**Hand-over after the visit: heavy-lift electric octocopter**

The customer is a start-up that will fly supplies to mountain huts and power-line crews, where a helicopter is too dear. They need an unmanned electric octocopter that takes off vertically with cargo slung below. They plan on 60 a year. The first aircraft must be with crews 16 weeks after the order, and those crews will repair them in the field.

**What it must do**
- Lift 65 kg of cargo and hover with it for 15 minutes, on no more than 32 kW.
- Weigh 110 kg ready to fly, without cargo.
- Reach the ground under control if one motor fails at full load.
- Let go of the cargo on command, even when the line is snagged and the aircraft pulls at full thrust.
- Take a touchdown at 2 m/s, cargo already set down, without damage.

**Where it must fit**
- Landing pad: 5.5 m wide, 5 m long, with the rotors turning.
- Trailer bed: 2.7 m by 1.7 m for the body. Two people load it.
- At least 400 mm free under the aircraft on the ground, for slinging gear.

**What it must work with**
- They own chargers and battery packs: 88.8 V, 25 Ah, 250 A, 140 × 360 × 130 mm, 11.5 kg, plug and handle on top. Crews change packs between flights with one hand tool at most.

**Safety and surroundings**
- Crews must be able to cut power to all rotors, also from a distance.
- With the aircraft open for a pack change, a 12 mm finger must not reach live metal.
- Light rain, dust, −10 to 40 °C.

**Money:** build cost near €45,000, packs included.

**Our side:** as usual in this trade, we have machining, sheet metal, welding, laminating, plastics forming, printing and electronics assembly in house. Suppliers cover castings, forgings, mouldings, extrusions, composite sections, motors and finishing.

---

## What 65 kg asks of eight rotors

I expect 126.7 kg without cargo, of which four packs are 46 kg. That is over the 110 kg asked, so I size everything for 126.7 + 65 = 191.7 kg.

- Hover: 191.7 × 9.81 / 8 = 235 N a rotor.
- Peak: 430 N a rotor, or 8 × 430 / 1,881 = 1.8 times the weight.
- Snagged line: 8 × 430 − 126.7 × 9.81 = 2,200 N on the hook.
- Arm root: 430 N × 1.267 m = 545 N m at the coupling's mouth.
- Touchdown: about 2,600 N on each foot, an estimate.

Energy settles the packs. Fifteen minutes at 32 kW take 8.0 kWh, and four packs hold 8.9. Three packs hold 6.7 kWh; even with the lighter aircraft's 29 kW they are flat after 14 minutes.

## Eight discs on a 5.5 by 5 m pad

| Question | Option | Verdict |
|---|---|---|
| Rotors | Eight in one plane, 1,040 mm propellers | Chosen |
| | Four coaxial pairs, 1,470 mm for the same disc area | Saves four arms, but at equal tip speed each motor hovers at 17 N m instead of 12, and one broken arm costs two rotors |
| | 900 mm propellers | At equal efficiency, power grows as 1/diameter: 32 × 1,040 / 900 = 37 kW |
| Bearings of the arms | 34° apart in two groups of four | Chosen |
| | Even 45° | The foremost couplings would lie inside the 660 mm wide hull, out of reach |
| Transport | Arms that unplug | Chosen |
| | Arms that fold | Folded forward, a front arm reaches 0.57 + 1.27 = 1.84 m from the middle, past the trailer bed; folded back, it runs into the next arm's root |
| Centre | Bought carbon tube between aluminium plates | Chosen |
| | Moulded carbon body | Lighter, but large moulds and lay-up hours over 60 aircraft a year work against €45,000 and 16 weeks |

The motors stand on a 2,000 mm radius. Neighbours are 1,170 mm apart, so the discs clear each other by 130 mm. The side groups leave nose and tail free for two packs each, which balance about the hook.

## The path from thrust to hook

Each arm is a carbon tube tapering from 106 to 60 mm with a 1 mm wall. Where the root collar ends it carries 430 × 1.17 = 503 N m, about 62 MPa. The arm plugs into a 7075 socket, whose two tongues are bonded and screwed into a carbon box spar of 40 × 80 × 1.5.

Eight spars lie between two 2.5 mm plates of 7075. At the middle bolt an arm's moment is 430 × 1.742 = 749 N m; over the 82.5 mm between the plates' middles that is 9 kN in each plate. Friction under the bolts would let this slip, so the plates are bonded too.

Below the plates, two folded channels run fore and aft as a keel. Formers, battery trays and the hook's box beam are welded to them.

The hook beam has 5 mm walls because a snagged line can pull at 30°. With 3 mm its welds would come to an estimated 106 MPa, of the 110 that welded 6061 keeps, and I allow 110 / 1.5 = 73. The thicker wall has rounder corners, whose grooves hold welds thicker in the same measure: 106 × 3 / 5 = 64 MPa. The channels' 5052 keeps only about 90 beside a weld, 60 with the same factor, so their 2 mm flanges have yet to be worked out.

## An arm that a crew can change

- A nut with an M112 × 2 thread draws the plug's flange against the socket. The thread bites 16 mm from home, so eight turns seat the arm.
- The key enters before thread and connector. It lies below for anticlockwise rotors and above for clockwise ones, so an arm of the wrong hand will not go in.
- Three ball plungers hold 1.2 N m, against the 0.4 with which the thread can unwind.
- The connector in the socket's floor mates as the arm goes home.

## Motor, bearings and controller

| Case | Torque | Motor |
|---|---|---|
| Loaded hover, 2,810 rpm | 11.9 N m | 16 N m continuous |
| Peak thrust, 3,800 rpm | 22 N m | 22 N m for short times |
| One rotor out, loaded (estimate) | 17 N m | above continuous, below peak |

The motor drives directly; a gearbox would add wear and save little at this speed. At 0.19 N m per ampere, 16 N m takes 84 A.

The shaft runs in two 6003 bearings, preloaded by a 150 N wave spring. Thrust leaves through the shaft's head, the retainer and the lower bearing. The speed controller sits under the motor on a finned lid, in its propeller's stream.

## Legs that are the springs

The 40 × 3 carbon struts bend at touchdown. At the hip socket's mouth the moment is 2,600 N × 0.574 m = 1,490 N m. Over a section modulus of 3,000 mm³ that is 500 MPa, of about 600. The 7075 hip sockets and the bolted leg beams should outlast the strut. As struts, tees and skid are bonded together, crews replace a skid with its two legs, on eight M8 bolts.

## 360 A, and how to stop it

The packs work in parallel: 32,000 / 88.8 = 360 A in hover, 900 A at peak. Plus runs through a collector bar, an 800 A fuse, a disconnect and two 500 A contactors to a feed bar with one 125 A fuse for each arm. A shorted arm blows its own fuse.

Key switch, stop button and remote stop each break both contactors' coils. Behind these switches, the two coil lines also feed the throttle signals' buffers on the hub board, and either line is enough. A stop opens both lines, so all eight throttle signals end even if a contactor has welded shut; one broken contact in flight ends none. The controllers are set to stop their motors when the signal ends. Arm leads of 10 mm² run inside spar and tube, clear of propellers and hands. Two regulators feed the controllers' logic, so losing one stops no rotor.

## Pieces at 60 a year

| Family | Material | Process | What it asks of the shape |
|---|---|---|---|
| Covers, bellies, shoulders | ASA | Vacuum-formed, routed | 3° draft, even wall |
| Hood | PC | Vacuum-formed | Sloping sides |
| Screens at the centre plates | PC | Cut, folded | One 1 mm thickness, one bend at most |
| Antenna cap, cuffs, arm boxes | ASA | Printed | One flat side on the bed |
| Centre plates | 7075 | Laser | Flat; inserts clinched in |
| Keel channels, formers, trays | 5052 | Laser, brake, weld | Constant sheet, bends at one thickness |
| Sockets, plugs, lock nuts | 7075 | Turned, then milled | Round, few set-ups |
| Bells, motor mounts, lids | 6061 | Turned or milled | Open pockets |
| Shafts, retainers | Stainless 303 | Turned; shafts ground | Plain steps |
| Busbars | Copper, tinned | Laser, one bent | One 3 mm thickness |
| Arm tubes, spars, struts, skids | Carbon | Bought | Straight or evenly tapered |

None of these needs a hard mould, which suits both the volume and the 16 weeks. Carbon tubes have glass faces, and the aluminium on them is anodised, against corrosion. Frameless motors, propellers, controllers, hook, switchgear and, apart from the hub board, avionics are bought.

## Building and opening it

The keel is welded first. Bottom plate, spars, screens and top plate are laid on it, bonded and bolted. Switchgear follows from above, then shoulders, bellies, hook, legs and arms. Propellers go on last, after the motors' order and the stop circuit have been tested.

For a pack change, sixteen captive quarter-turn studs free both covers, with one 3 mm key. The arms' fuses and terminals are reached through a well in the top plate, under an orange guard. Between the plates, eight screens close the gaps between the spars' inner ends, and two more cover the bottom plate's windows below the bars. The packs' and regulators' leads are drawn through the screens' slots before they get their plugs.

## Check against the brief

| Target | Verdict |
|---|---|
| 65 kg for 15 min on 32 kW | Missed by 0.2 kW: 191 kg would hover on just 32 kW by calculation, and 191.7 kg takes 32 × (191.7 / 191)^1.5 = 32.2. The 15 minutes take 8.05 of 8.88 kWh by calculation, so packs must give 91% of their charge, cold and aged too. Thin air asks more: √(313 / 288) = 1.04 times the power at 40 °C as at 15 °C, and huts lie high. Both have to be worked out with the customer's pack data and highest site. Power and endurance to be tested, above all at −10 °C |
| 110 kg without cargo | Missed: 126.7 kg. Aluminium plates and keel are only about 11 kg of it, and three packs would still leave 115.2 kg. Will the customer accept 126.7? |
| One motor out | To be tested; 17 N m is a landing load only |
| Release under a snag | Met by rating: 2,200 N is 225 kg, and the hook opens under up to 300 kg. The pull is above its 200 kg working load, which stays open: the maker must allow it, or a stronger hook goes in. It needs a look after every snag |
| 2 m/s touchdown | To be tested; the strut has a margin of 1.2 if all four feet share the blow; one foot landing first has to be worked out. The battery trays are of 2 mm sheet, as 1.5 mm would leave hardly any margin; their stress is 1.5 / 2 = 75% of that or less, a margin of about 1.3 |
| Pad 5.5 × 5 m | Met: 4.87 × 4.15 m |
| Trailer 2.7 × 1.7 m | Met: 2.36 × 1.53 m with the arms off; without arms and packs an estimated 43 kg, for two people |
| 400 mm underneath | Met: about 455 mm with the hook's jaw open |
| Customer's packs, one tool | Met: two packs take 280 of 290 mm between the keel's flanges and 360 of 364 mm in the tray; only the studs need a tool, the 3 mm key |
| Power cut, also remote | Met: each stop opens both contactors and ends all eight throttle signals. The contactors lie side by side, so one that welds shut keeps the bars live until the disconnect is turned, but the controllers no longer drive the rotors |
| 12 mm finger | Met on the drawing for bars and terminals: the guard's and screens' slots are at most 11.6 mm wide, and the gaps beside the screens at most 7.2. At the foot of a guard's slot, where it meets the skirt's gap h, (5.8² + h²) / h can pass: 11.6 mm at the 6 mm gap, where 8 mm would let in 12.2. Without the screens a whole hand could reach in between the plates and through their windows. To be tested with a finger that pushes, as guard and screens are only 1 mm thick. Not shown for the battery plugs: a pulled one stays live from the other packs, so its poles must be shrouded |
| Rain, dust, temperature | To be tested; the motors are open for cooling |
| 60 a year, 16 weeks | To be confirmed with suppliers |
| €45,000 | Not costed; to be added up from suppliers' prices before release |

Weak spots I accept:
- The bellies come off only after the legs, and the front one only after the hook too.
- Crews must carry a spare arm of each hand, and a spare skid with its legs.

Open points, which the model that follows doesn't show yet:
- Holding up its release: a saving of 0.7 kg, the customer's answer on weight, and the hook, plugs and sums left open above.
- The 0.7 kg is what the hook beam's thick walls (0.4), the trays' thicker sheet (0.2) and the screens (0.1) add. Where to save it has to be worked out, as the hover has no power to spare.

design.py (build123d, millimetres) builds the pieces and their assembly, and ends with product, the parts list, where each made piece names the folder of its shop programs. Its other words: bodies: what moves as one, the first standing still; joins: how the copies of a body hold; joints: a tree, each at 0 in the pose drawn; holds_by: the pair that keeps a setting, or hand, or load; cables: drawn only; order: each copy with the way it comes from, and how far; show: about six seconds of the product at work; carries: the load of its use; yearly: how many are made in a year; spec: the ratings, loads, sizes and flows of such a product; drives: what moves each axis; tools: tool points with their payload; balances: it walks, flies, swims or balances. Part 1 of 4:

FILE: design.py
"""Heavy-lift electric octocopter: eight rotors on plug-in arms lift 65 kg on a hook. The nose points to +y."""

from functools import cache
from math import atan2, copysign, cos, degrees, hypot, pi, radians, sin, tan

from build123d import *


def polar(r, bearing, side=0):
    """A point r out along a bearing (clockwise from the nose), and side to the left of that line."""
    s, c = sin(radians(bearing)), cos(radians(bearing))
    return r * s - side * c, r * c + side * s


def four(x, y):
    return [(x, y), (x, -y), (-x, -y), (-x, y)]


def circle_of(count, pcd, start=0):
    return [polar(pcd / 2, 90 - start - k * 360 / count) for k in range(count)]


def across_y(half):
    """A whole outline from its right half."""
    return [*half, *[(-x, *rest) for x, *rest in half[::-1] if x]]


def across_x(half):
    """A whole outline from its front half."""
    return [*half, *[(x, -y, *rest) for x, y, *rest in half[::-1] if y]]


def broken(*corners):
    """A turned profile of (diameter, z); a third number is the chamfer at that corner."""
    points = []
    for k, (d, z, *size) in enumerate(corners):
        for other in (corners[k - 1], corners[k + 1]) if size else [None]:
            share = size[0] / hypot((other[0] - d) / 2, other[1] - z) if other else 0
            points.append((d + (other[0] - d) * share, z + (other[1] - z) * share) if other else (d, z))
    return points


# ---- Layout. Heights on the airframe count from the plane of the arms.
ARM_Z = 780  # above the floor
MOTOR_R = 2000
BEARINGS = (39, 73, 107, 141, 219, 253, 287, 321)
BLADE_ANGLES = (-36.6, -76.3, 76.3, 36.6) * 2
SPINS = (1, -1) * 4  # 1 is anticlockwise from above
CLEAR = {3: 3.4, 4: 4.5, 5: 5.5, 6: 6.6, 8: 9}
PITCH = {3: 0.5, 4: 0.7, 5: 0.8, 6: 1, 8: 1.25}
CLINCH = {3: (4.2, 6.3, 1.5), 4: (5.4, 7.9, 2), 5: (6.4, 8.7, 2)}  # self-clinching nuts: hole, body, height
LEAD_IN = 0.5

# ---- Skin
SKIN, DRAFT, SINK = 1.4, 3, 25  # wall; the forms run on below the rim by SINK
SHOULDER_SKIN = 1.2  # curved both ways, and bonded to the cuffs
LAP_T = SKIN + SHOULDER_SKIN  # where a cover or belly lies on a shoulder
RIM_Z, WAIST_Z = 0.1, 0.75  # half the bonded joint of a shoulder's shells, and half the sealed one between cover and belly
# At nose and tail a flat frame runs round the waist. Its seal takes both rims in grooves, and the inner lip is the higher, so that rain runs out
WAIST_FROM, FRAME_W, FRAME_ARM, FRAME_NOTCH = {1: 684, -1: -668}, 15, (208, 22), 4.5
LIP_T, OUTER_LIP, INNER_LIP, SEAL_GRIP, SEAL_SQUEEZE, WAIST_SCREW_Z, WAIST_STUD_X = 1, 5, 11, 4, 0.2, 13, 140
SEAM_X, SEAM_Z, SLOPE = 247, 115, 35  # where the shoulders come out from under the covers' chamfer
TOP_Z, FLOOR_Z = 160, 155
CHEEK_R, CREASE_R, TAIL_R = 56, 14, 7
HULL = [(274, -1250), (287, -420, 500), (330, -100, 500), (330, 830, 300), (262, 985, 130), (0, 1037, 700)]
NOSE_RUN = 720  # the nose's chamfer lies this much further out than the sides'
TOP_FLAT, NOSE_DROP, TAIL_DROP = (-170, 540), (1200, 36), (-1700, 33)
TAIL_Y, TAIL_X, TAIL_LEAN, CORNER_TURN, CORNER_LEAN = -1160, 210, 8, 52, 15
BAND_Y, BAND_W, BAND_T = -106, 114, 1
TAPE_W, TAPE_T, BAND_LIFT = 25, 2, 1.4  # foam, squeezed under the band on each side of the covers' joint
STUD_GRIPS = {"Cover stud": LAP_T, "End stud": SKIN, "Band stud": LAP_T + BAND_LIFT + BAND_T, "Waist stud": SKIN}  # quarter-turn studs: the top comes off for every change of packs
STUD_D, STUD_NECK, STUD_REACH, CAM_T = 5, 2.4, 6, 1.5
HORN_CUT = [(SEAM_X, 610), (347, 690), (347, -738), (SEAM_X, -616)]  # the covers' openings for the shoulders
HORN_R = 9  # corners of the openings
JOINT = 1  # gap between panels
PLINTH, PLINTH_Z, PLINTH_DRAFT, PLINTH_R = [(118, 545, 12), (186, 905, 12)], 165, 25, 4
HOOD, HOOD_REAR, HOOD_RAMP = [(81, 500), (226, 1120), (0, 1238, 260)], 632, 17
HOOD_TRIM, HOOD_EDGE = [(113, HOOD_REAR + 4, 8), (*HOOD[1], 8), HOOD[2]], 4  # the rim is cut back to a blunt edge
PILLAR_H, HOOD_SLOPE, HOOD_SINK = 40, 30, 5
PILLARS = [(55, 795), (-55, 795), (75, 885), (-75, 885)]
DISC_Y, DISC_D, DISC_H, DISC_WALL, DISC_OPENING, DISC_PCD = 86, 170, 22, 2, 125, 152
FINGER_END, FINGER, FINGER_R = 652, 60, 59  # radius of the fingers' ends, half a finger's width, and its rounding
FLARE, FLANGE_X = 50, 203  # blend into the chamfer; inner edge of the shoulder under the covers
FINGER_RUN = FINGER_END + 14  # the form runs on past the trim line
VALLEYS = [polar(FINGER_RUN, 39, FINGER), polar(FINGER_RUN, 39, -FINGER), (*polar(570, 39, -FINGER), 400), (368, 338, 200), (343, 222, 50),
           (490, 216, 350), polar(FINGER_RUN, 73, FINGER), polar(FINGER_RUN, 73, -FINGER), (*polar(560, 73, -FINGER - 3), 400), (452, 60, 120), (396, 0, 40)]
SHOULDER = [(185, 720), (327, 720), (327, 499, 18), *across_x(VALLEYS), (311, -480, 24), (284, -600, 200), (282, -720), (185, -720)]
SKIN_SCREW_X, SKIN_HOLE, TAB_X, TAB_W = 217, 6.6, (204, 232), 24  # the holes leave room for the shells' scatter and heat
BAND_SCREWS_Y = (BAND_Y + 28, BAND_Y - 28)
PANEL_HOLE, SWITCH_X, STOP_Y, KEY_Y, CAMERA_Y = 22.5, 222, -950, -1020, 950  # on the belly's chamfers
WHIP_X, WHIP_Y, WHIP_L, WHIP_STUD, WHIP_HOLE = 50, 640, 130, (12, 12), 12.5  # the aerials of radio and remote stop hang under the belly, one of each fore and aft
SWITCH_PLATE = (120, 56, 2)  # spreads a slap on the stop button

# ---- Centre box and keel: the spars are carbon tube
SPAR_W, SPAR_H, SPAR_WALL, SPAR_FROM = 40, 80, 1.5, 150
SPAR_BOLTS, SLEEVE_D, SLEEVE_WALL = (170, 258, 360), 8, 1.2
POSTS = [(0, 256), (0, -256), *four(48, 128)]  # keep the top plate from buckling under the arms' 30 kN
GROMMET_T, GROMMET_AT, LANE = 5, 153, 12  # the leads run this far beside a spar's sleeves
PLATE_T = 2.5
DECK_Z, UNDER_Z = SPAR_H / 2 + PLATE_T, -SPAR_H / 2 - PLATE_T
PLATE = [(0, 345), (170, 345, 30), (*polar(380, 39, -30), 15), (268, 185, 80), (*polar(380, 73, 26), 15), (*polar(380, 73, -26), 15), (312, 0, 50)]
WELL, MAST_TONGUE = (250, 228, 40), (48, 66)  # the top plate's opening, through which every fuse and terminal is reached; width and tip of the mast's seat
BEAM_X, BEAM_H, BEAM_W, BEAM_T, BEAM_HALF = 175, 60, 30, 2, 880
BEAM_BOLT_X, BEAM_HOLE, BEAM_HOLE_STEP = 162.5, 32, 55
BEAM_WASHER = (17, 50, 4)  # carries a bolt's pull to the bend, so that the flange stays flat
BEAM_BOLTS_Y = [s * polar(r, b)[1] for r, b in ((SPAR_BOLTS[0], 73), (SPAR_BOLTS[1], 39)) for s in (1, -1)]
KEEL_Z = UNDER_Z - BEAM_H
SHEET = 1.5  # formers and brackets; bent at a radius of one thickness
TRAY_SHEET = 2  # the trays take the packs' weight at touchdown
INNER_FORMER_Y, END_FORMER_Y = 418, 860
CROSS_W, CROSS_H, CROSS_HALF, HOOK_BEAM_W, HOOK_BEAM_HALF = 100, 50, 178, 80, 185
LEG_BEAM_WALL, HOOK_BEAM_WALL = 3, 5  # the hook beam's welds must bear a snagged line that pulls at 30 degrees; the leg beams are bolted, not welded, so they keep their temper and can be exchanged
KEEL_BOLT_Y, CRUSH_D, CRUSH_WALL = 41, 10, 2  # from a leg beam's middle; a crush sleeve stands round each of these bolts
BEAM_WINDOW, PLATE_WINDOW, WEB_HOLE, WEB_HOLE_STEP = 40, 58, 25, 36  # lightening; between the hips a leg beam's webs carry no shear
BELLY_Z = KEEL_Z - CROSS_H
NUT_PLATE_T, HOOK_BOLTS, LEAD_HOLE, LEAD_PLUG = 10, four(22, 24), 14, (12, 16)
RADAR_Y, RADAR, RADAR_EARS, RADAR_PLATE_T = -1000, (50, 44, 18), 60, 5  # in the tail, where it sees past the load
HOOK_PIVOT, HOOK_DROP, HOOK_THROAT, HOOK_W, HOOK_HALF, JAW_W, JAW_T, JAW_OPEN = (-27, -114), 108, 34, 24, 38, 11.6, 12, 70
BRACKET_X, BRACKET_FOOT, BRACKET_W = 228, 48, 80
BRACKET_SCREWS = [(190, BAND_Y), (190, BAND_SCREWS_Y[1])]

# ---- Batteries
PACK, PACK_PLAY, PACK_Y, PACK_PLUG_Y = (140, 360, 130), 0.2, 650, 150
PACK_X = (PACK[0] + PACK_PLAY) / 2
TRAY_HALF, TRAY_LIP = 168, 22
TRAY_Z, TRAY_RIB_STEP, PAD_W, PAD_T = KEEL_Z + BEAM_T, 112, 20, 2
PACK_Z, PACK_R = TRAY_Z + TRAY_SHEET + PAD_T, 6
STRAPS_Y, STRAP_X, STRAP_W, STRAP_T, STRAP_SLOT = (-80, 100), PACK_X + PACK[0] / 2, 25, 1.2, 3  # from a tray's middle

# ---- Landing gear
SKID_X, SKID_HALF, SKID_D, SKID_WALL = 735, 846, 40, 1.5
CUSHION_D, CUSHION_L, CUSHIONS_Y = 54, 200, (420, 0, -420)
SKID_Z = CUSHION_D / 2
FOOT_Y, TEE_Y, TEE_L, TEE_D, TEE_BOLT_Y = 580, 595, 120, 45, 635
HIP_X, HIP_Y, HIP_T = 120, 340, 9
HIP_HEEL, HIP_TOE, HIP_HALF, HIP_R, HIP_BOLTS = -44, 49, 43, 12, four(22, 34.5)  # the socket's flange, with x along the leg
HIP_PLATE, HIP_WINDOW = (-66, 56), (-58, 62, 58)  # nut plate and the belly's opening, outward from the hip
HIP_Z = ARM_Z + BELLY_Z - HIP_T
LEG = Vector(SKID_X - HIP_X, FOOT_Y - HIP_Y, SKID_Z - HIP_Z)
LEG_TURN, LEG_LEAN = degrees(atan2(LEG.Y, LEG.X)), LEG.get_angle(Vector(0, 0, -1))
LEG_SWEEP = 90 - LEG.get_angle(Vector(0, 1, 0))
# The carbon struts are the springs: a touchdown at 2 m/s puts 2600 N on each foot and 1730 N m on its hip, and bends them to about 500 MPa of their 600.
# The socket's barrel then sees 240 MPa of its 500, and the leg beam 180 of its 270, so both outlast the strut.
STRUT_D, STRUT_WALL, STRUT_FROM, STRUT_FOOT = 40, 3, 24, 40
GLUED_BORE, LEG_BOLT_Z, BUSH = 40.25, 55, (6.4, 5.1)  # a plastic bush keeps each cross bolt off the carbon
HIP_ROOT, HIP_BARREL, HIP_MOUTH, HIP_FILLET, HIP_STEP_R, HIP_CORE = (50, 38), (49.5, 68), (46, 115), 3, 4, 36  # width and end of a socket's square root and of its two round steps
STUB_D, STUB_WALL, STUB_L, STUB_BOLT_AT = 33.7, 2.6, 110, 75  # pipe DN25
LEG_PLATE_HOLES = [tuple(Vector(p).rotate(Axis.Z, LEG_TURN))[:2] for p in HIP_BOLTS]
LEG_PLATE_BOLTS = [(BEAM_BOLT_X - HIP_X, s * KEEL_BOLT_Y) for s in (1, -1)]

# ---- Arm coupling
SOCKET_AT, SOCKET_FLOOR, SOCKET_WEB, MOUTH, RING_END = 632, 7, 4, 733, 673
# Two tapered tongues take the peak moment of 587 N m into the spar: 2.5 MPa in the glue, and the screws alone hold the proof load of 830 N m
SPIGOT_L, SPIGOT_ROOT_R, SPIGOT_BORES = 80, 4, (69, 63, 56)
SPIGOT_SCREWS_AT, SPIGOT_SCREW_X = (565, 605), 10
COUPLING_D, LAND_D, LAND_PLAY, BARREL_D, ROOT_FACE, DISH_D = 118, 104, 0.12, 107.6, 94, 76
BORE_AT, KEY_BAND, CUFF_AT = 642, (651, 665), 645  # a band thickens the wall round the key, and carries the cuff between finger and nut
THREAD_D, THREAD_PITCH, THREAD_L = 112, 2, 18
SEAL_AT, SEAL_W, SEAL_D = 669, 2.65, 100.8  # on the plug, behind the key's slot, so that the ring passes no opening
KEY_AT, KEY_D, KEY_L, KEY_PLAY = 659, 6, 10, 0.12  # the key enters its slot 19 from home, the thread bites at 16, the connector at 12
PLUG_AT, FLANGE_D, FLANGE_T, CARRIER_AT, CARRIER_D, CARRIER_T = 643, 109, 6, 663, 100.6, 1.5
KEY_SLOT, PLUG_BORE, RIB_BORE = CARRIER_AT + CARRIER_T - PLUG_AT, 100.8, 97.4
CONNECTOR_D, CONNECTOR_PITCH = 30, 42
NUT_AT, NUT_END, NUT_GROOVE_AT, NUT_GROOVE_W, SKIRT_BORE, DETENT_AT, DETENTS, DIMPLE = 674, 749, 720, 6, 114, 744, 24, (2.5, 0.3)
FLUTES, FLUTE_D, FLUTE_DEPTH, FLUTE_Z = 12, 20, 1, (6, 36)  # for the grip
PLUNGERS = (240, 270, 300)  # three hold 1.2 N m, against 0.4 with which the thread can unwind
TUBE_AT, TUBE_END, ROOT_D, TIP_D, TUBE_WALL = 750, 1900, 106, 60, 1
COLLAR_END, COLLAR_WALL, GLUE_GAP, PIN_AT, PIN_D, PIN_L, PIN_HOLE = 830, 1, 0.2, 790, 4, 6, 4.1
LINER_AT, LINER_WALL = 1815, 1.2  # backs the tube under the motor's clamp
BUNG_AT, BUNG_SLOT, TIP_LANE_Z = 1888, (26, 7.5), -17.5
SPIGOT = [size - 2 * (SPAR_WALL + GLUE_GAP) for size in (SPAR_W, SPAR_H)]


def tube_d(r):
    return ROOT_D + (TIP_D - ROOT_D) * (r - TUBE_AT) / (TUBE_END - TUBE_AT)


SOCKET_L, PLUG_L, NUT_L, COLLAR_L = MOUTH - SOCKET_AT, COLLAR_END - PLUG_AT, NUT_END - NUT_AT, COLLAR_END - TUBE_AT
LAND, LIP = LAND_D - LAND_PLAY, MOUTH + FLANGE_T - NUT_AT
BORE_Z, BAND_Z = BORE_AT - SOCKET_AT, [r - SOCKET_AT for r in KEY_BAND]
SOCKET = broken(
    (CONNECTOR_D, SOCKET_FLOOR - SOCKET_WEB), (SPIGOT_BORES[2], SOCKET_FLOOR - SOCKET_WEB), (SPIGOT_BORES[1], 0), (ROOT_FACE, 0), (BARREL_D + 2, SOCKET_FLOOR),
    (THREAD_D, BAND_Z[0]), (THREAD_D, BAND_Z[1]), (BARREL_D, BAND_Z[1]),
    (BARREL_D, SOCKET_L - THREAD_L), (THREAD_D, SOCKET_L - THREAD_L), (THREAD_D, SOCKET_L, 1.3),
    (LAND_D + 1.4, SOCKET_L), (LAND_D, SOCKET_L - 2.5), (LAND_D, BORE_Z + 1), (LAND_D - 2, BORE_Z), (DISH_D, SOCKET_FLOOR), (CONNECTOR_D, SOCKET_FLOOR))
SEAT_D, SEAT_L = 2 * (FINGER - SHOULDER_SKIN) - GLUE_GAP, FINGER_END + LEAD_IN - CUFF_AT
CUFF = broken((THREAD_D + 0.3, 0), (SEAT_D, 0), (SEAT_D, SEAT_L), (COUPLING_D, SEAT_L), (COUPLING_D, RING_END - CUFF_AT, LEAD_IN), (THREAD_D + 0.3, RING_END - CUFF_AT))
SEAL_Z = (SEAL_AT - PLUG_AT, SEAL_AT + SEAL_W - PLUG_AT)
PLUG = broken(
    (CARRIER_D, 0), (LAND, 0, 1), (LAND, SEAL_Z[0]), (SEAL_D, SEAL_Z[0]), (SEAL_D, SEAL_Z[1]), (LAND, SEAL_Z[1]), (LAND, 33), (103.2, 33), (103.2, 73), (LAND, 73),
    (LAND, MOUTH - PLUG_AT), (FLANGE_D, MOUTH - PLUG_AT, 0.3),
    (FLANGE_D, MOUTH + FLANGE_T - PLUG_AT, 0.3), (LAND, MOUTH + FLANGE_T - PLUG_AT), (LAND, NUT_END - PLUG_AT), (ROOT_D - 2 * (TUBE_WALL + GLUE_GAP), TUBE_AT - PLUG_AT),
    (tube_d(COLLAR_END) - 2 * (TUBE_WALL + GLUE_GAP), PLUG_L, LEAD_IN), (RIB_BORE + 0.4, PLUG_L), (PLUG_BORE, TUBE_AT - PLUG_AT), (PLUG_BORE, 36), (RIB_BORE, 31),
    (RIB_BORE, KEY_SLOT), (CARRIER_D, KEY_SLOT))
LINER_L = TUBE_END - LINER_AT
LINER_DS = [tube_d(r) - 2 * (TUBE_WALL + GLUE_GAP) for r in (LINER_AT, TUBE_END)]
LINER = broken((LINER_DS[0] - 2 * LINER_WALL, 0), (LINER_DS[0], 0), (LINER_DS[1], LINER_L, LEAD_IN), (LINER_DS[1] - 2 * LINER_WALL, LINER_L))
NUT_THREAD = (LIP - 4.15 - THREAD_L, LIP - 4.15)
NUT = broken(
    (SKIRT_BORE, 0), (COUPLING_D, 0, 0.8),
    *[(d, NUT_GROOVE_AT - NUT_AT + z) for d, z in ((COUPLING_D, 0), (COUPLING_D - 1.6, 0), (COUPLING_D - 1.6, NUT_GROOVE_W), (COUPLING_D, NUT_GROOVE_W))],
    (COUPLING_D, NUT_L, 1.5), (LAND_D + 0.4, NUT_L, LEAD_IN), (LAND_D + 0.4, LIP, LEAD_IN), (THREAD_D + 0.6, LIP), (THREAD_D + 0.6, NUT_THREAD[1]),
    (THREAD_D, NUT_THREAD[1]), (THREAD_D, NUT_THREAD[0]), (SKIRT_BORE, NUT_THREAD[0]))
COLLAR = broken(
    (ROOT_D + 2 * GLUE_GAP + 0.1, 0), (ROOT_D + 2 * (GLUE_GAP + COLLAR_WALL), 0, 0.3), (tube_d(COLLAR_END) + 2 * (GLUE_GAP + COLLAR_WALL), COLLAR_L, LEAD_IN),
    (tube_d(COLLAR_END) + 2 * GLUE_GAP, COLLAR_L))

# ---- Motor mount, about the motor's axis with x outward
CLAMP_FROM, CLAMP_TO, BORE_END, BALL_R = -180, -91, -94, 6
CLAMP_HALF, FACET, FACET_END, SLIT = 33.5, 14, -100, 0.5
EAR_Y, EAR_T, CAP_EAR_T, CLAMP_PIN_L = 45, 8, 7, 6
EARS = [(CLAMP_FROM, CLAMP_HALF + 3), (-172, EAR_Y, 6), (-109, EAR_Y, 6)]
CLAMP_SCREWS, CLAMP_PIN_X = [(x, y) for x in (-163, -118) for y in (39.6, -39.6)], -140
POD_FROM, POD_END, POD_CORNER, POD_TOP, POD_WALL = -82, 50, 14, 4, 2
POD_TAIL = [(POD_END, CLAMP_HALF, POD_CORNER)]
MOUNT_PLAN = across_x([*EARS, (-97, CLAMP_HALF, 8), *POD_TAIL])
MOUNT_BODY = across_x([(CLAMP_FROM, CLAMP_HALF), *POD_TAIL])
CAP_PLAN = across_x([*EARS, (CLAMP_TO, CLAMP_HALF + 1)])
POCKETS = [across_x([(POD_FROM, CLAMP_HALF - POD_WALL, 7.5), (34, CLAMP_HALF - POD_WALL, 7.5)]), across_x([(-100, 20, 7.5), (POD_END - POD_WALL, 20, 7.5)])]
LID_FROM, LID_T, LID_TAP, LID_SCREWS = -106, 2, (10, 13), [(x, y) for x in (-88, 40) for y in (26, -26)]
LID_PLAN = across_x([(LID_FROM, CLAMP_HALF, 3), *POD_TAIL])
FINS_Y, FIN_T, FIN_H, FINS_X = (6, 15, 24, -6, -15, -24), 2, 8, (-78, 30)
LID_HOLE = (-89, 0, 7)  # drain, and way for the receiver's lead
ESC_X, ESC, ESC_SCREWS, ESC_CASE, ESC_PLUGS = -20, (96, 56, 21), [(-58, 0), (18, 0)], 12, 10  # its plugs lie at the far end, so that the lid drops 50 with all leads on
BOX_AT, BOX_Y, BOX, BOX_WALL, BOX_SADDLE, BOX_RIBS = 1765, 65, (108, 50, 28), 2, (36, 24), 7
BOX_TAPER, AERIAL_X, AERIAL_L = 7, -44, 55
BOX_PLAN = across_y([(BOX[0] / 2, -BOX[1] / 2, 4), (BOX[0] / 2 - BOX_TAPER, BOX[1] / 2, 4)])
BOX_SCREWS, BOX_BAND_W, BOX_LEAD, RECEIVER = [(-41, 18), (46, -18)], 10, (-8, -6), (64, 24, 12)

# ---- Motor, from the mount's face up
MOTOR_D, PILOT_D, BASE_T, BASE_PCD, VENTS, VENT_D, VENT_PCD, PHASE_HOLE = 134, 40, 2, 54, 8, 25, 98, 22
BEARING_BORE, BEARING_OD, BEARING_W, RING_D = 17, 35, 10, 22.8  # 6003 2RS C3
LOWER_BEARING, UPPER_BEARING, TOWER_D = 6, 36, 42
TOWER_TOP, WAVE_H = UPPER_BEARING + BEARING_W, 1  # the shaft slides in both bearings, and a wave spring alone sets their preload
STATOR_Z, STATOR_D, STACK, SLOTS, POLES = 12, 124, 32, 36, 42
YOKE_DS, TOOTH_W, COIL, COIL_END, STATOR_KEY = (87, 93), 4.5, (13, 7.9), 5, (30, 0)
MAGNET_Z, MAGNET_TOP, FLUX_BORE, MAGNET_ID, MAGNET_W = 9, 49, 130, 125.2, 7
BELL_Z, BELL_CEILING, BELL_TOP, HUB_D, HUB_TOP, SPOKES, SPOKE_W = 45, 51, 54.5, 50, 61, 6, 12
HEAD_D, HEAD_H, HUB_BORE, HUB_Z = 22, 8, 18, TOWER_TOP + WAVE_H
PRESS, SHRINK, BOND, SLIDE = 0.02, 0.03, 0.06, 0.01  # interference of a pressed and of a shrunk seat; play of a bonded and of a sliding one
BEARING_SEAT = BEARING_OD - 0.03  # P7, with retaining compound: still tight at 90 C
PROP_D, PROP_HUB_D, PROP_HUB_H, PROP_PCD, PROP_PLATE_T = 1040, 56, 16, 36, 4
RETAINER_T, SHAFT_TAP = 3, 15  # the retainer carries thrust but no torque
BASE = broken(
    (BEARING_OD, -2), (PILOT_D - 0.05, -2, LEAD_IN), (PILOT_D - 0.05, 0), (MOTOR_D - 4, 0, LEAD_IN), (MOTOR_D - 4, BASE_T, LEAD_IN), (68, BASE_T), (68, STATOR_Z, LEAD_IN),
    (TOWER_D - BOND, STATOR_Z), (TOWER_D - BOND, TOWER_TOP, 1), (BEARING_SEAT, TOWER_TOP, LEAD_IN), (BEARING_SEAT, UPPER_BEARING), (31, UPPER_BEARING),
    (31, LOWER_BEARING + BEARING_W), (BEARING_SEAT, LOWER_BEARING + BEARING_W), (BEARING_SEAT, LOWER_BEARING - 1), (BEARING_OD + 1, LOWER_BEARING - 2), (BEARING_OD + 1, -2))[1:]
BELL = broken(
    (125, BELL_Z), (FLUX_BORE - BOND, BELL_Z, LEAD_IN), (FLUX_BORE - BOND, MAGNET_TOP), (MOTOR_D, MAGNET_TOP), (MOTOR_D, BELL_TOP, 1.5), (HUB_D + 8, BELL_TOP), (HUB_D, BELL_TOP + 4),
    (HUB_D, HUB_TOP, LEAD_IN), (HUB_BORE, HUB_TOP, LEAD_IN), (HUB_BORE, HUB_Z), (HEAD_D, HUB_Z), (HEAD_D, BELL_CEILING), (125, BELL_CEILING))
SHAFT_Z = LOWER_BEARING
SHAFT = broken(
    (6, SHAFT_Z), (BEARING_BORE - SLIDE, SHAFT_Z, LEAD_IN), (BEARING_BORE - SLIDE, HUB_Z + LEAD_IN), (HUB_BORE + SHRINK, HUB_Z + 2), (HUB_BORE + SHRINK, HUB_TOP),
    (HEAD_D - 0.05, HUB_TOP), (HEAD_D - 0.05, HUB_TOP + HEAD_H, 1), (0, HUB_TOP + HEAD_H), (0, SHAFT_Z + SHAFT_TAP + 5.5), (5, SHAFT_Z + SHAFT_TAP + 4), (5, SHAFT_Z + SHAFT_TAP), (6, SHAFT_Z + SHAFT_TAP))
RETAINER = broken((CLEAR[6], 0), (HEAD_D, 0, LEAD_IN), (HEAD_D, RETAINER_T, 0.3), (CLEAR[6], RETAINER_T))
PROP_PLATE = broken((12, 0), (HUB_D + 2, 0, 0.3), (HUB_D + 2, PROP_PLATE_T, 1.5), (12, PROP_PLATE_T))
TEE = broken((GLUED_BORE, 0), (TEE_D, 0, 1), (TEE_D, TEE_L, 1), (GLUED_BORE, TEE_L))
# radius, width in plan, its middle, twist, thickness
BLADE = [(14, 42, 0, 0, 14), (45, 44, 0, 6, 14), (80, 48, 0, 18, 13), (115, 55, -1, 24, 12), (155, 66, -3, 20, 11), (200, 75, -4, 16, 10), (250, 76, -3, 13, 9),
         (300, 72, -1, 11, 8), (350, 65, 1, 9, 7), (400, 56, 3, 8, 6), (450, 46, 5, 7, 4.5), (490, 33, 6, 7, 3.5), (510, 22, 6, 6, 2.5), (PROP_D / 2, 9, 6, 6, 1.5)]

BAR_W, BAR_T, INSULATOR_H, INSULATOR_THREAD = 30, 3, 25, 14
BUS_D, BUS_R, BUS_STUDS, TERMINAL_PIN, TERMINAL_MOUTH, TERMINAL_Z = 108, 44, [(0, 22), (0, -22)], 8, 16, 8  # the minus disc, with its terminals on top
FEEDS, RETURNS, RETURN_R = (13, -13, 165, 195), (90, 270), 12  # bearings of the packs' and the regulators' terminals
FEED_AIMS, SADDLE_X, PACK_LEAD, ARM_LEAD = (13, -13, 152, 208), 32, 9.5, 6.5  # the rear packs' minus leads are aimed wide of the feed bar's riser, and lie in the saddles of its boot
BOOT_WALL, BOOT_Z, BOOT_REACH = 2.5, (-5, 44), 6
PLUS_DS, PLUS_STUDS = (116, 160), [(70, 0), (-70, 0)]  # the plus ring lies round the disc and below it
ARM_FUSE_AT, ARM_FUSE_PITCH, ARM_FUSE, TAG_T, LUG_L = 69, 42, (17, 24), 1, 28  # BS 88 tags; the lead's lug lies under the outer one
PLUS_Z = -SPAR_H / 2 + INSULATOR_H
MINUS_Z = PLUS_Z + INSULATOR_H
RED_Z, BLACK_Z = PLUS_Z + 5, MINUS_Z + BAR_T + TERMINAL_Z  # the arms' leads
SIDES = [1 if b % 180 < 90 else -1 for b in BEARINGS]  # on which side of a spar its red lead lies
LINK_Z, LINK_PITCH = DECK_Z + INSULATOR_H, 92
CONTACTOR_X, CONTACTOR_Y = 46, -168
DISCONNECT_AT = (LINK_PITCH, CONTACTOR_Y - LINK_PITCH)
KNOB_D, KNOB_H, KNOB_HOLE = 28, 30, 30  # the disconnect is turned from under the belly
FUSE_AT = (-LINK_PITCH / 2, CONTACTOR_Y - 1.5 * LINK_PITCH)
SWITCHGEAR_EARS, FUSE_EARS = 72, 48
COLLECTOR_TERMINALS, COLLECTOR_STUD = (22, 44, 66, 88), 110  # forward from the fuse's lug
FEED_Y = -95
GUARD_X, GUARD_Y, GUARD_T, GUARD_R, GUARD_PILLAR_H, GUARD_GAP = 140, (-340, 126), 1, 2, 75, 6
GUARD_PILLARS = [(s * 124, y) for y in (108, -326) for s in (1, -1)]
GUARD_SLOT, GUARD_SLOT_TOP, HARNESS_X = 11.6, 102, 69
SCREENS = ("Gap screen", "End screen", "Floor screen")  # keep fingers off the bars between the plates
SPAR_GAPS = [(a + b) / 2 for a, b in zip(BEARINGS, BEARINGS[1:]) if b - a < 40]  # bearings of the narrow gaps between spars
GAP_SCREEN_AT, GAP_SCREEN_W, GAP_SCREEN_FOOT, GAP_SCREEN_SLOT = 153, 51, 13, 6
END_SCREEN_Y, END_SCREEN_W, END_SCREEN_FOOT = 137, 156, 18
FLOOR_SCREEN, FLOOR_SCREENS_AT = (96, 80), [(0, 72), (0, -72)]
RING_TURNS, RING_LEAD_Y = {0: 0, 3: 25, 4: 0, 2: 0}, -189  # the lugs that have a ring terminal, and where it points
REGULATOR_R, REGULATOR_BEARING, REGULATOR, REGULATOR_EARS = 245, 56, (40, 76, 20), 90
AUX_FUSE_AT, AUX_FUSE, AUX_FUSE_EARS = (163, -122), (28, 50, 36), 64
RING_T, RING_BARREL, RING_L = 1, 5, 21
COMPASS_Y, COMPASS = -1100, (30, 40, 12)  # in the tail, away from the bars' field
PRECHARGE_AT, PRECHARGE, PRECHARGE_EARS = (160, -285), (28, 46, 20), 60
REMOTE_AT, REMOTE, REMOTE_EARS = (0, 160), (30, 50, 20), 64
BOARD_AT, BOARD, BOARD_HOLES, BOARD_LIFT = (68, 262), (120, 150, 1.6), four(55, 70), 10
BOARD_Z = DECK_Z + BOARD_LIFT
PORT_ROWS = {  # the board's upright sockets, from its rear edge forward; the left half is channel 1, the right half channel 2
    -58: ("arm 8", "arm 7", "arm 6", "arm 5", "arm 1", "arm 2", "arm 3", "arm 4"),
    -38: ("contactor 1", "current", "antenna", "remote 1", "remote 2", "contactor 2", None, "precharge"),
    -18: ("stop 1", "key 1", "compass", "pack 3", "pack 2", "radar", "key 2", "stop 2"),
    0: ("radio", "pack 4", None, None, "pack 1", None, "camera")}
PORT_PITCH = 14
PORTS = {**{port: ((k - 3.5) * PORT_PITCH, y) for y, row in PORT_ROWS.items() for k, port in enumerate(row) if port},
         "hook 1": (-49, 19), "hook 2": (49, 19), "pilot 1": (-30, 34), "pilot 2": (30, 34), "pilot 3": (0, 34), "supply 1": (-40, 66), "supply 2": (40, 66)}
AVIONICS_AT, AVIONICS, DAMPERS, DAMPER_H = (-80, 270), (144, 124, 2), four(62, 52), 14
AVIONICS_Z = DECK_Z + DAMPER_H
PILOT_X, PILOT, RADIO_X, RADIO, UNIT_SCREW_Y = 24, (46, 94, 18), -30, (44, 76, 18), 30
RADIO_JACKS, REMOTE_JACKS, JACK = [(12, 26), (-12, 26)], [(0, 18), (0, 6)], (6.4, 10)  # SMA
MAST_H, MAST_SCREWS, ANTENNA_D, ANTENNA_H = 110, [(14, 0), (-14, 0)], 100, 18
MAST = broken((0, 0), (40, 0, LEAD_IN), (40, 3, LEAD_IN), (14, 3), (14, MAST_H, LEAD_IN), (6, MAST_H), (6, MAST_H + 2.5), (8, MAST_H + 2.5), (8, MAST_H + 10, 0.8), (0, MAST_H + 10))

UP = (Align.CENTER, Align.CENTER, Align.MIN)
DOWN = (Align.CENTER, Align.CENTER, Align.MAX)
CUT = Mode.SUBTRACT


# ---- Sketches and features that many pieces use
def outline(corners, inset=0):
    """A face through (x, y) or (x, y, corner radius), with every edge moved in by inset."""
    corners = list(corners)
    if sum(a[0] * b[1] - a[1] * b[0] for a, b in zip(corners, corners[1:] + corners[:1])) < 0:
        corners.reverse()
    points, radii = [], []
    for a, b, c in zip(corners[-1:] + corners, corners, corners[1:] + corners[:1]):
        u, v = (Vector(b[:2]) - Vector(a[:2])).normalized(), (Vector(c[:2]) - Vector(b[:2])).normalized()
        points.append(Vector(b[:2]) + Vector(0, 0, 1).cross(u + v) * inset / (1 + u.dot(v)))
        radii.append(b[2] - copysign(1, u.cross(v).Z) * inset if len(b) > 2 else 0)
    with BuildSketch(mode=Mode.PRIVATE) as sketch:
        Polygon(*points, align=None)
        for point, radius in zip(points, radii):
            if radius > 0:
                fillet(sketch.vertices().sort_by_distance(point)[0], radius)
    return sketch.sketch.face()


def half_section(profile):
    return Plane.XZ * outline([(d / 2, z) for d, z in profile])


def folded(line, t, r=None):
    """The section of a strip that lies to the left of a line, bent at an inside radius of r, or else of t."""
    points, r = [Vector(p) for p in line], r or t
    ways = [(b - a).normalized() for a, b in zip(points, points[1:])]
    right, left = [], []
    for p, u, v in zip(points, ways[:1] + ways, ways + ways[-1:]):
        q, turn = p + Vector(0, 0, 1).cross(u + v) * t / (1 + u.dot(v)), u.cross(v).Z
        right.append((p.X, p.Y, r + t if turn > 0 else r) if turn else (p.X, p.Y))
        left.append((q.X, q.Y, r if turn > 0 else r + t) if turn else (q.X, q.Y))
    return outline(right + left[::-1])


def bores(places, d, depth=None):
    """Holes along z of each place: both ways through, or depth down from it."""
    return [(p if isinstance(p, Location) else Pos(p)) * Solid.make_cylinder(d / 2, depth or 400, Plane((0, 0, -(depth or 200)))) for p in places]


def aim(at, way):
    return Plane(origin=at, z_dir=way).location


def roof_z(x, inset=0):
    return SEAM_Z - (x - SEAM_X) * tan(radians(SLOPE)) - inset / cos(radians(SLOPE))


def roof_x(z, inset=0):
    return SEAM_X + (roof_z(SEAM_X, inset) - z) / tan(radians(SLOPE))


def on_chamfer(x, y, inset=0, up=1):
    """The place on a chamfer of the hull, square to it and inset below the point of the skin at x, y."""
    way = Vector(copysign(sin(radians(SLOPE)), x), 0, up * cos(radians(SLOPE)))
    return aim(Vector(x, y, up * roof_z(abs(x))) - way * inset, way)


def drafted(corners, inset, height):
    foot = Pos(0, 0, -SINK) * outline(corners, inset / cos(radians(DRAFT)) - SINK * tan(radians(DRAFT)))
    return Solid.extrude_taper(foot, (0, 0, height + SINK), DRAFT)


# ---- The skin. Every shell is built with its rim down, as it lies on its form.
FORMER_TABS_Y = [s * (y - TAB_W / 2 - 2) for y in (INNER_FORMER_Y, END_FORMER_Y) for s in (1, -1)]
SHOULDER_SCREWS = [on_chamfer(SKIN_SCREW_X, y) for y in (*FORMER_TABS_Y[:2], *BAND_SCREWS_Y)]
WHIPS = four(WHIP_X, WHIP_Y)
FORE_SCREWS = [on_chamfer(s * SKIN_SCREW_X, y) for y in (*FORMER_TABS_Y[::2], BAND_SCREWS_Y[0]) for s in (1, -1)]
AFT_SCREWS = [on_chamfer(s * SKIN_SCREW_X, y) for y in (*FORMER_TABS_Y[1::2], BAND_SCREWS_Y[1]) for s in (1, -1)]
PANEL_PLACES = [on_chamfer(SWITCH_X, STOP_Y), on_chamfer(SWITCH_X, KEY_Y), Pos(0, NOSE_RUN, 0) * Rot(0, 0, 90) * on_chamfer(CAMERA_Y - NOSE_RUN, 0)]
RADAR_SCREWS = [(0, RADAR_Y + s * RADAR_EARS / 2) for s in (1, -1)]
DISC_SCREWS = [(x, y + DISC_Y) for x, y in circle_of(3, DISC_PCD, 90)]
SHOULDER_OPENINGS = [[(s * x, y, HORN_R * (x == SEAM_X)) for x, y in HORN_CUT] for s in (1, -1)]
FINGER_CUTS = [(polar(FINGER_END, b, FINGER + 8), polar(FINGER_END, b, -FINGER - 8)) for b in BEARINGS[:4]]
SHOULDER_TRIM = [(FLANGE_X, HORN_CUT[0][1] - JOINT), *[(x, y - JOINT, HORN_R * (x == SEAM_X)) for x, y in HORN_CUT[:2]], (HORN_CUT[1][0], 570),
                 *[p for cut in FINGER_CUTS for p in cut], (HORN_CUT[2][0], -570), *[(x, y + JOINT, HORN_R * (x == SEAM_X)) for x, y in HORN_CUT[2:]], (FLANGE_X, HORN_CUT[3][1] + JOINT)]


@cache
def hull(inset, top):
    """The fuselage's upper or lower half, inset from its outside."""
    edge, z = roof_x(-SINK, inset), top - inset
    ridge = Pos(0, 0, -SINK) * outline(across_y([(edge, -1600), (edge, edge + NOSE_RUN, edge - roof_x(TOP_Z + 12))]))
    with BuildPart() as tail:
        Box(900, 2600, 420)
        for x, turn, lean in ((0, 0, TAIL_LEAN), (TAIL_X, CORNER_TURN, CORNER_LEAN), (-TAIL_X, -CORNER_TURN, CORNER_LEAN)):
            split(bisect_by=Plane((x, TAIL_Y, 0), z_dir=(*polar(1, 180 - turn), tan(radians(lean)))).offset(-inset), keep=Keep.BOTTOM)
        fillet([e for e in tail.edges() if abs(e.center().Z) < 5 and abs(e.center().X) < SEAM_X], CREASE_R - inset)
    with BuildPart() as half:
        extrude(ridge, amount=TOP_Z + 4 + SINK - inset, dir=(0, 0, 1), taper=90 - SLOPE)
        with BuildSketch(Plane.YZ):
            with BuildLine():
                nose, rear = [(y, z - drop * (top == TOP_Z)) for y, drop in (NOSE_DROP, TAIL_DROP)]
                if top == TOP_Z:
                    flat = Line((TOP_FLAT[0], z), (TOP_FLAT[1], z))
                    TangentArc(flat @ 1, nose, tangent=(1, 0))
                    TangentArc(flat @ 0, rear, tangent=(-1, 0))
                else:
                    Line(rear, nose)
                Polyline(nose, (nose[0], -2 * SINK), (rear[0], -2 * SINK), rear)
            make_face()
        extrude(amount=500, both=True, mode=Mode.INTERSECT)
        split(bisect_by=Plane.XZ.offset(1300), keep=Keep.BOTTOM)
        creases = [e for e in half.edges() if min((e @ 0).Z, (e @ 1).Z) > SEAM_Z and (abs((e @ 0.5).X) > 1 or (e @ 0.5).Y > END_FORMER_Y)]
        fillet(creases, CREASE_R - inset)
        add(drafted(across_y(HULL), inset, TOP_Z + 20), mode=Mode.INTERSECT)
        fillet([e for e in half.edges() if all(20 < (e @ k).Z < 120 for k in (0, 1)) and (e @ 0.5).Y > HULL[0][1] + 15], CHEEK_R - inset)
        add(tail.part, mode=Mode.INTERSECT)
        at_tail = [e for e in half.edges() if max((e @ 0).Y, (e @ 1).Y) < -1000 and (e @ 0.5).Z > 0]
        fillet([e for e in at_tail if (e @ 0.5).Z > 100 or abs((e @ 0.5).X) > SEAM_X], TAIL_R - inset)
    return half.part


@cache
def fore_body(inset):
    foot, rise = TOP_Z - 20, PLINTH_Z - TOP_Z + 20
    base = Pos(0, 0, foot) * outline(across_y(PLINTH), inset / cos(radians(PLINTH_DRAFT)) - rise * tan(radians(PLINTH_DRAFT)))
    upper = hull(inset, TOP_Z)
    with BuildPart() as body:
        add(upper)
        extrude(base, amount=rise - inset, dir=(0, 0, 1), taper=PLINTH_DRAFT)
        rim = body.faces().sort_by(Axis.Z)[-1].edges()
        flanks = [f for f in body.faces() if f.center().Z < PLINTH_Z - inset - 0.1 and any(e in rim for e in f.edges())]
        fillet([e for f in flanks for e in f.edges() if e not in rim and sum(e in other.edges() for other in flanks) == 1], PLINTH_R + inset)
        fillet(body.faces().sort_by(Axis.Z)[-1].edges(), PLINTH_R - inset)
    return body.part


@cache
def shoulder_body(inset):
    knee = roof_x(FINGER - inset, SKIN + inset)
    poles = [(x, roof_z(x, SKIN + inset)) for x in (150, knee - 1.5 * FLARE, knee - 0.5 * FLARE)] + [(x, FINGER - inset) for x in (knee + 0.5 * FLARE, knee + 1.5 * FLARE, 800)]
    with BuildPart() as body:
        add(drafted(SHOULDER, inset, 170))
        with BuildSketch(Plane.XZ.offset(-800)):
            with BuildLine():
                BSpline(poles, [0, 0, 0, 2, 3, 4, 12, 12, 12], 2)
                Polyline(poles[-1], (800, -2 * SINK), (150, -2 * SINK), poles[0])
            make_face()
        extrude(amount=1600, mode=Mode.INTERSECT)
        roof = body.faces().filter_by(GeomType.EXTRUSION).sort_by(SortBy.AREA)[-1]
        ends = [Vector(polar(FINGER_RUN, b)) for b in BEARINGS[:4]]
        flanks = [e for e in roof.edges() if (e @ 0.5).X > SEAM_X and abs((e @ 0.5).Y) < 700 and min(hypot((e @ 0.5).X - p.X, (e @ 0.5).Y - p.Y) for p in ends) > 20]
        fillet(flanks, FINGER_R - inset)
    return body.part


@cache
def hood_body(inset):
    run = 1 / tan(radians(HOOD_SLOPE))
    foot = Pos(0, 0, -HOOD_SINK) * outline(across_y(HOOD), inset / sin(radians(HOOD_SLOPE)) - HOOD_SINK * run)
    with BuildPart() as body:
        extrude(foot, amount=HOOD_SINK + PILLAR_H + SKIN - inset, dir=(0, 0, 1), taper=90 - HOOD_SLOPE)
        split(bisect_by=Plane((0, HOOD_REAR, 0), z_dir=(0, -tan(radians(HOOD_RAMP)), 1)).offset(-inset), keep=Keep.BOTTOM)
        fillet([e for e in body.edges() if (e @ 0.5).Z > 0 and abs(1 - abs(Vector.dot(*[f.normal_at(e @ 0.5) for f in body.faces() if e in f.edges()]))) > 0.001], TAIL_R - inset)
    return body.part


def on_wall(x, y, outward, lean):
    """The place on the skin above the point x, y of the rim, with its x along the rim."""
    way = Vector(outward).normalized()
    normal = way * cos(radians(lean)) + Vector(0, 0, sin(radians(lean)))
    return Plane(Vector(x, y, WAIST_SCREW_Z) - way * WAIST_SCREW_Z * tan(radians(lean)), x_dir=Vector(0, 0, 1).cross(way), z_dir=normal).location


def on_nose(k, along):
    """On the straight of the rim that starts at a corner of the hull, on the right and on the left."""
    start, way = Vector(HULL[k][:2]), (Vector(HULL[k + 1][:2]) - Vector(HULL[k][:2])).normalized()
    return [on_wall(s * (start + way * along).X, (start + way * along).Y, (s * way.Y, -way.X), DRAFT) for s in (1, -1)]


WAIST_STUDS = {1: on_nose(4, 98), -1: [on_wall(s * WAIST_STUD_X, TAIL_Y, (0, -1), TAIL_LEAN) for s in (1, -1)]}
WAIST_SCREWS = {1: on_nose(3, 82), -1: [on_wall(s * (TAIL_X + polar(54, 90 - CORNER_TURN)[0]), TAIL_Y + polar(54, 90 - CORNER_TURN)[1], polar(1, 180 - s * CORNER_TURN), CORNER_LEAN) for s in (1, -1)]}


def waist_tabs(end):
    """The frame's tabs: up for the cover's studs, down for the belly's screws."""
    return [*WAIST_STUDS[end], *[Rot(0, 180, 0) * place for place in WAIST_SCREWS[end]]]


def across_rim(place):
    """The upright plane through a tab, with x outward and y toward the tab's tip, from the inside of the rim."""
    normal, up = place.z_axis.direction, Vector(0, 0, copysign(1, place.position.Z))
    way, inside = Vector(normal.X, normal.Y).normalized(), place.position - normal * SKIN
    slope = abs(normal.Z) / way.dot(normal)
    return Plane(inside + (way * slope - up) * abs(inside.Z), x_dir=way, z_dir=way.cross(up)), slope


def tab_room(place, depth):
    return across_rim(place)[0] * Solid.make_box(depth, 60, TAB_W + 4, Plane((-depth, -30, -TAB_W / 2 - 2)))


def waist_slab(end, inset, z0, z1):
    """The hull's plan at the waist, from the shoulders to the nose or the tail, between two heights."""
    corner = (Vector(TAIL_X, TAIL_Y), Vector(polar(1, 90 - CORNER_TURN)))
    side = Vector(HULL[1][:2]) - Vector(HULL[0][:2])
    meet = corner[0] + corner[1] * ((Vector(HULL[0][:2]) - corner[0]).cross(side).Z / corner[1].cross(side).Z)
    plan = outline(across_y([(TAIL_X, TAIL_Y, CREASE_R), (meet.X, meet.Y, TAIL_R), *HULL[1:]]), inset)
    return Solid.extrude(Pos(0, 0, z0) * plan, (0, 0, z1 - z0)) & Pos(0, WAIST_FROM[end] + end * 300, 0) * Box(800, 600, 100)


def waist_frame(end):
    """Keeps both rims in line; its two arms are welded to the end former."""
    edge, half = SKIN + LIP_T, SHEET / 2
    outer, inner = [waist_slab(end, inset, -half, half) for inset in (edge, edge + FRAME_W)]
    arms = [Pos(s * (FRAME_ARM[0] + 100), end * (END_FORMER_Y + FRAME_ARM[1] / 2)) * Box(200, FRAME_ARM[1], SHEET) for s in (1, -1)]
    rooms, top = [tab_room(place, LIP_T + FRAME_NOTCH) for place in waist_tabs(end)], WAIST_SCREW_Z + 9
    with BuildPart() as frame:
        add(outer)
        add([inner.cut(*arms), *rooms], mode=CUT)
        for place in waist_tabs(end):
            plane, slope = across_rim(place)
            extrude(plane * folded([(-LIP_T - FRAME_NOTCH - 1, -half), (half * slope, -half), (-top * slope, top)], SHEET), amount=TAB_W / 2, both=True)
            add(bores([place * Pos(0, 0, -SKIN)], CLINCH[5][0], SHEET), mode=CUT)
    return frame.part


def make_nose_frame():
    return waist_frame(1)


def make_tail_frame():
    return waist_frame(-1)


def waist_seal(end):
    """An extruded profile as it lies round its frame, notched for the tabs; both rims press into its web."""
    edge, half = SKIN + LIP_T, SHEET / 2
    band = lambda outside, inside, z: waist_slab(end, outside, -z, z) - waist_slab(end, inside, -z, z)
    reach = waist_slab(end, 0, WAIST_Z, INNER_LIP)
    lip = (hull(SKIN, FLOOR_Z) & reach) - (hull(edge, FLOOR_Z) & reach)
    grip = band(edge - 0.3, edge + SEAL_GRIP, half + LIP_T) - waist_slab(end, edge, -half, half)
    parts = [band(-LIP_T, 0, OUTER_LIP), band(0, edge, WAIST_Z + SEAL_SQUEEZE), grip, lip, mirror(lip, Plane.XY)]
    rooms = [tab_room(place, 12) for place in waist_tabs(end)]
    with BuildPart() as seal:
        add(parts)
        add(rooms, mode=CUT)
    return seal.part


def make_nose_seal():
    return waist_seal(1)


def make_tail_seal():
    return waist_seal(-1)


def cover_plan(y0, y1):
    """A length of the hull, less the shoulders' openings."""
    with BuildSketch(Plane.XY.offset(WAIST_Z), mode=Mode.PRIVATE) as plan:
        add(outline(across_y([(340, y0), (340, y1)])))
        add([outline(opening) for opening in SHOULDER_OPENINGS], mode=CUT)
    return plan.sketch


def make_fore_cover():
    outer, inner = fore_body(0), fore_body(SKIN)
    with BuildPart() as cover:
        add(outer)
        add(inner, mode=CUT)
        extrude(cover_plan(BAND_Y + JOINT, 1100), amount=200, dir=(0, 0, 1), mode=Mode.INTERSECT)
        add(bores([Pos(0, DISC_Y, TOP_Z)], DISC_OPENING) + bores(DISC_SCREWS, CLEAR[3]) + bores(PILLARS, CLEAR[4]), mode=CUT)
        add(bores([p * Pos(0, 0, 5) for p in FORE_SCREWS + WAIST_STUDS[1]], SKIN_HOLE, 10), mode=CUT)
    return cover.part

def make_aft_cover():
    outer, inner = hull(0, TOP_Z), hull(SKIN, TOP_Z)
    with BuildPart() as cover:
        add(outer)
        add(inner, mode=CUT)
        extrude(cover_plan(-1200, BAND_Y - JOINT), amount=200, dir=(0, 0, 1), mode=Mode.INTERSECT)
        add(bores([p * Pos(0, 0, 5) for p in AFT_SCREWS + WAIST_STUDS[-1]], SKIN_HOLE, 10), mode=CUT)
    return cover.part


def belly_windows(end):
    """For the leg sockets, in front for the hook, and behind for the disconnect's knob; the belly is built upside down."""
    inner, outer, half = HIP_WINDOW
    hips = [outline([(s * (HIP_X + x), end * HIP_Y + y, HIP_R) for x, y in across_x([(inner, half), (outer, half)])]) for s in (1, -1)]
    knob = Pos(-DISCONNECT_AT[0], DISCONNECT_AT[1]) * Face(Wire.make_circle(KNOB_HOLE / 2))
    return [*hips, outline([(*p, 8) for p in four(38, HOOK_HALF + 4)]) if end > 0 else knob]


def belly(end, screws, panels, holes=()):
    outer, inner, windows = hull(0, FLOOR_Z), hull(SKIN, FLOOR_Z), belly_windows(end)
    with BuildPart() as shell:
        add(outer)
        add(inner, mode=CUT)
        extrude(cover_plan(BAND_Y + end * JOINT / 2, end * 1200), amount=200, dir=(0, 0, 1), mode=Mode.INTERSECT)
        extrude(windows, amount=200, dir=(0, 0, 1), mode=CUT)
        add(bores([p * Pos(0, 0, 5) for p in screws], SKIN_HOLE, 10) + bores([p * Pos(0, 0, 5) for p in panels], PANEL_HOLE, 10) + list(holes), mode=CUT)
    return shell.part


def make_fore_belly():
    return belly(1, FORE_SCREWS + WAIST_SCREWS[1], PANEL_PLACES[2:], bores(WHIPS[::3], WHIP_HOLE))


def make_aft_belly():
    return belly(-1, AFT_SCREWS + WAIST_SCREWS[-1], PANEL_PLACES[:2], bores(WHIPS[1:3], WHIP_HOLE) + bores(RADAR_SCREWS, CLEAR[4]) + bores([(0, RADAR_Y)], LEAD_HOLE))


@cache
def make_shoulder_a():
    """Upper right and lower left."""
    outer, inner = shoulder_body(0), shoulder_body(SHOULDER_SKIN)
    with BuildPart() as shell:
        add(outer)
        add(inner, mode=CUT)
        extrude(Pos(0, 0, RIM_Z) * outline(SHOULDER_TRIM), amount=200, dir=(0, 0, 1), mode=Mode.INTERSECT)
        add(bores([p * Pos(0, 0, 5) for p in SHOULDER_SCREWS], SKIN_HOLE, 12), mode=CUT)
    return shell.part


def make_shoulder_b():
    """Upper left and lower right."""
    return mirror(make_shoulder_a(), about=Plane.YZ)


def make_hood():
    outer, inner = hood_body(0), hood_body(SKIN)
    with BuildPart() as hood:
        add(outer)
        add(inner, mode=CUT)
        extrude(Pos(0, 0, JOINT) * outline(across_y(HOOD_TRIM), HOOD_EDGE), amount=2 * PILLAR_H, dir=(0, 0, 1), mode=Mode.INTERSECT)
        add(bores(PILLARS, CLEAR[4]), mode=CUT)
    return hood.part


def arch(lift, t):
    """The section of a strip that lies over the roof, lift above it."""
    end = on_chamfer(SEAM_X - 2, 0, -lift).position
    knee = roof_x(TOP_Z + lift, -lift)
    return Plane.XZ * folded([(-end.X, end.Z), (-knee, TOP_Z + lift), (knee, TOP_Z + lift), (end.X, end.Z)], t, CREASE_R + lift)


def make_cross_band():
    with BuildPart() as band:
        extrude(arch(BAND_LIFT, BAND_T), amount=BAND_W / 2, both=True)
        add(bores([on_chamfer(s * SKIN_SCREW_X, y - BAND_Y, -5) for y in BAND_SCREWS_Y for s in (1, -1)], SKIN_HOLE, 10), mode=CUT)
    return band.part


def make_band_seal():
    with BuildPart() as tape:
        extrude(arch(0, TAPE_T), amount=TAPE_W / 2, both=True)
        add(bores([on_chamfer(s * SKIN_SCREW_X, 0, -5) for s in (1, -1)], SKIN_HOLE, 10), mode=CUT)
    return tape.part


def make_switch_plate():
    with BuildPart() as plate:
        with BuildSketch():
            RectangleRounded(*SWITCH_PLATE[:2], 8)
            with GridLocations(STOP_Y - KEY_Y, 0, 2, 1):
                Circle(PANEL_HOLE / 2, mode=CUT)
        extrude(amount=SWITCH_PLATE[2])
    return plate.part


def make_antenna_cap():
    screws = circle_of(3, DISC_PCD, 90)
    with BuildPart() as cap:
        revolve(half_section(broken((0, DISC_H), (DISC_D, DISC_H, 6), (DISC_D, 0), (DISC_D - 2 * DISC_WALL, 0), (DISC_D - 2 * DISC_WALL, DISC_H - DISC_WALL, 5), (0, DISC_H - DISC_WALL))), Axis.Z)
        with Locations(*screws):
            Cylinder(5, DISC_H - 1, align=UP)
        add(bores([(*p, 10) for p in screws], 2.3, 10), mode=CUT)
    return cap.part


# ---- Centre box and keel
SPAR_PLACES = [polar(r, b) for b in BEARINGS for r in SPAR_BOLTS]
BEAM_BOLTS = [p for p in SPAR_PLACES if abs(abs(p[0]) - BEAM_BOLT_X) < 1]
KEEL_BOLTS = [(x, y + s * KEEL_BOLT_Y) for x, y in four(BEAM_BOLT_X, HIP_Y) for s in (1, -1)]
PLATE_BOLTS = [p for p in SPAR_PLACES + POSTS if p not in BEAM_BOLTS]
CONTACTORS_AT = [(s * CONTACTOR_X, CONTACTOR_Y) for s in (-1, 1)]
REGULATORS = [Pos(*polar(REGULATOR_R, s * REGULATOR_BEARING)) * Rot(0, 0, -s * REGULATOR_BEARING) for s in (-1, 1)]
ACROSS = Rot(0, 0, 90)
EARED = [*[(Pos(p) * ACROSS, SWITCHGEAR_EARS) for p in (*CONTACTORS_AT, DISCONNECT_AT)], (Pos(FUSE_AT), FUSE_EARS), (Pos(AUX_FUSE_AT), AUX_FUSE_EARS),
         (Pos(PRECHARGE_AT), PRECHARGE_EARS), (Pos(REMOTE_AT) * ACROSS, REMOTE_EARS), *[(place, REGULATOR_EARS) for place in REGULATORS]]
UNIT_SCREWS = [*[tuple((place * Pos(0, s * pitch / 2)).position)[:2] for place, pitch in EARED for s in (1, -1)], *[(x, y + DISC_Y) for x, y in MAST_SCREWS]]
BRACKET_PLACES = [(s * x, y) for s in (1, -1) for x, y in BRACKET_SCREWS]
BOARD_PLACES = [(x + BOARD_AT[0], y + BOARD_AT[1]) for x, y in BOARD_HOLES]
DAMPER_PLACES = [(x + AVIONICS_AT[0], y + AVIONICS_AT[1]) for x, y in DAMPERS]
COLLECTOR_POST = (-LINK_PITCH, FUSE_AT[1] + COLLECTOR_STUD)
FUSE_STUDS, LUG_STUDS = [[polar(r, b, side * LANE) for b, side in zip(BEARINGS, SIDES)] for r in (ARM_FUSE_AT, ARM_FUSE_AT + ARM_FUSE_PITCH)]
FLOOR_POSTS = BUS_STUDS + PLUS_STUDS + LUG_STUDS


def plate_plan():
    """What both centre plates share: outline, bolt holes and lightening holes."""
    with BuildSketch(mode=Mode.PRIVATE) as plan:
        add(outline(across_y(across_x(PLATE)[1:-1])))
        with Locations(*SPAR_PLACES, *POSTS):
            Circle(CLEAR[5] / 2, mode=CUT)
        with Locations((245, 0), (-245, 0)):
            Circle(42, mode=CUT)
    return plan.sketch
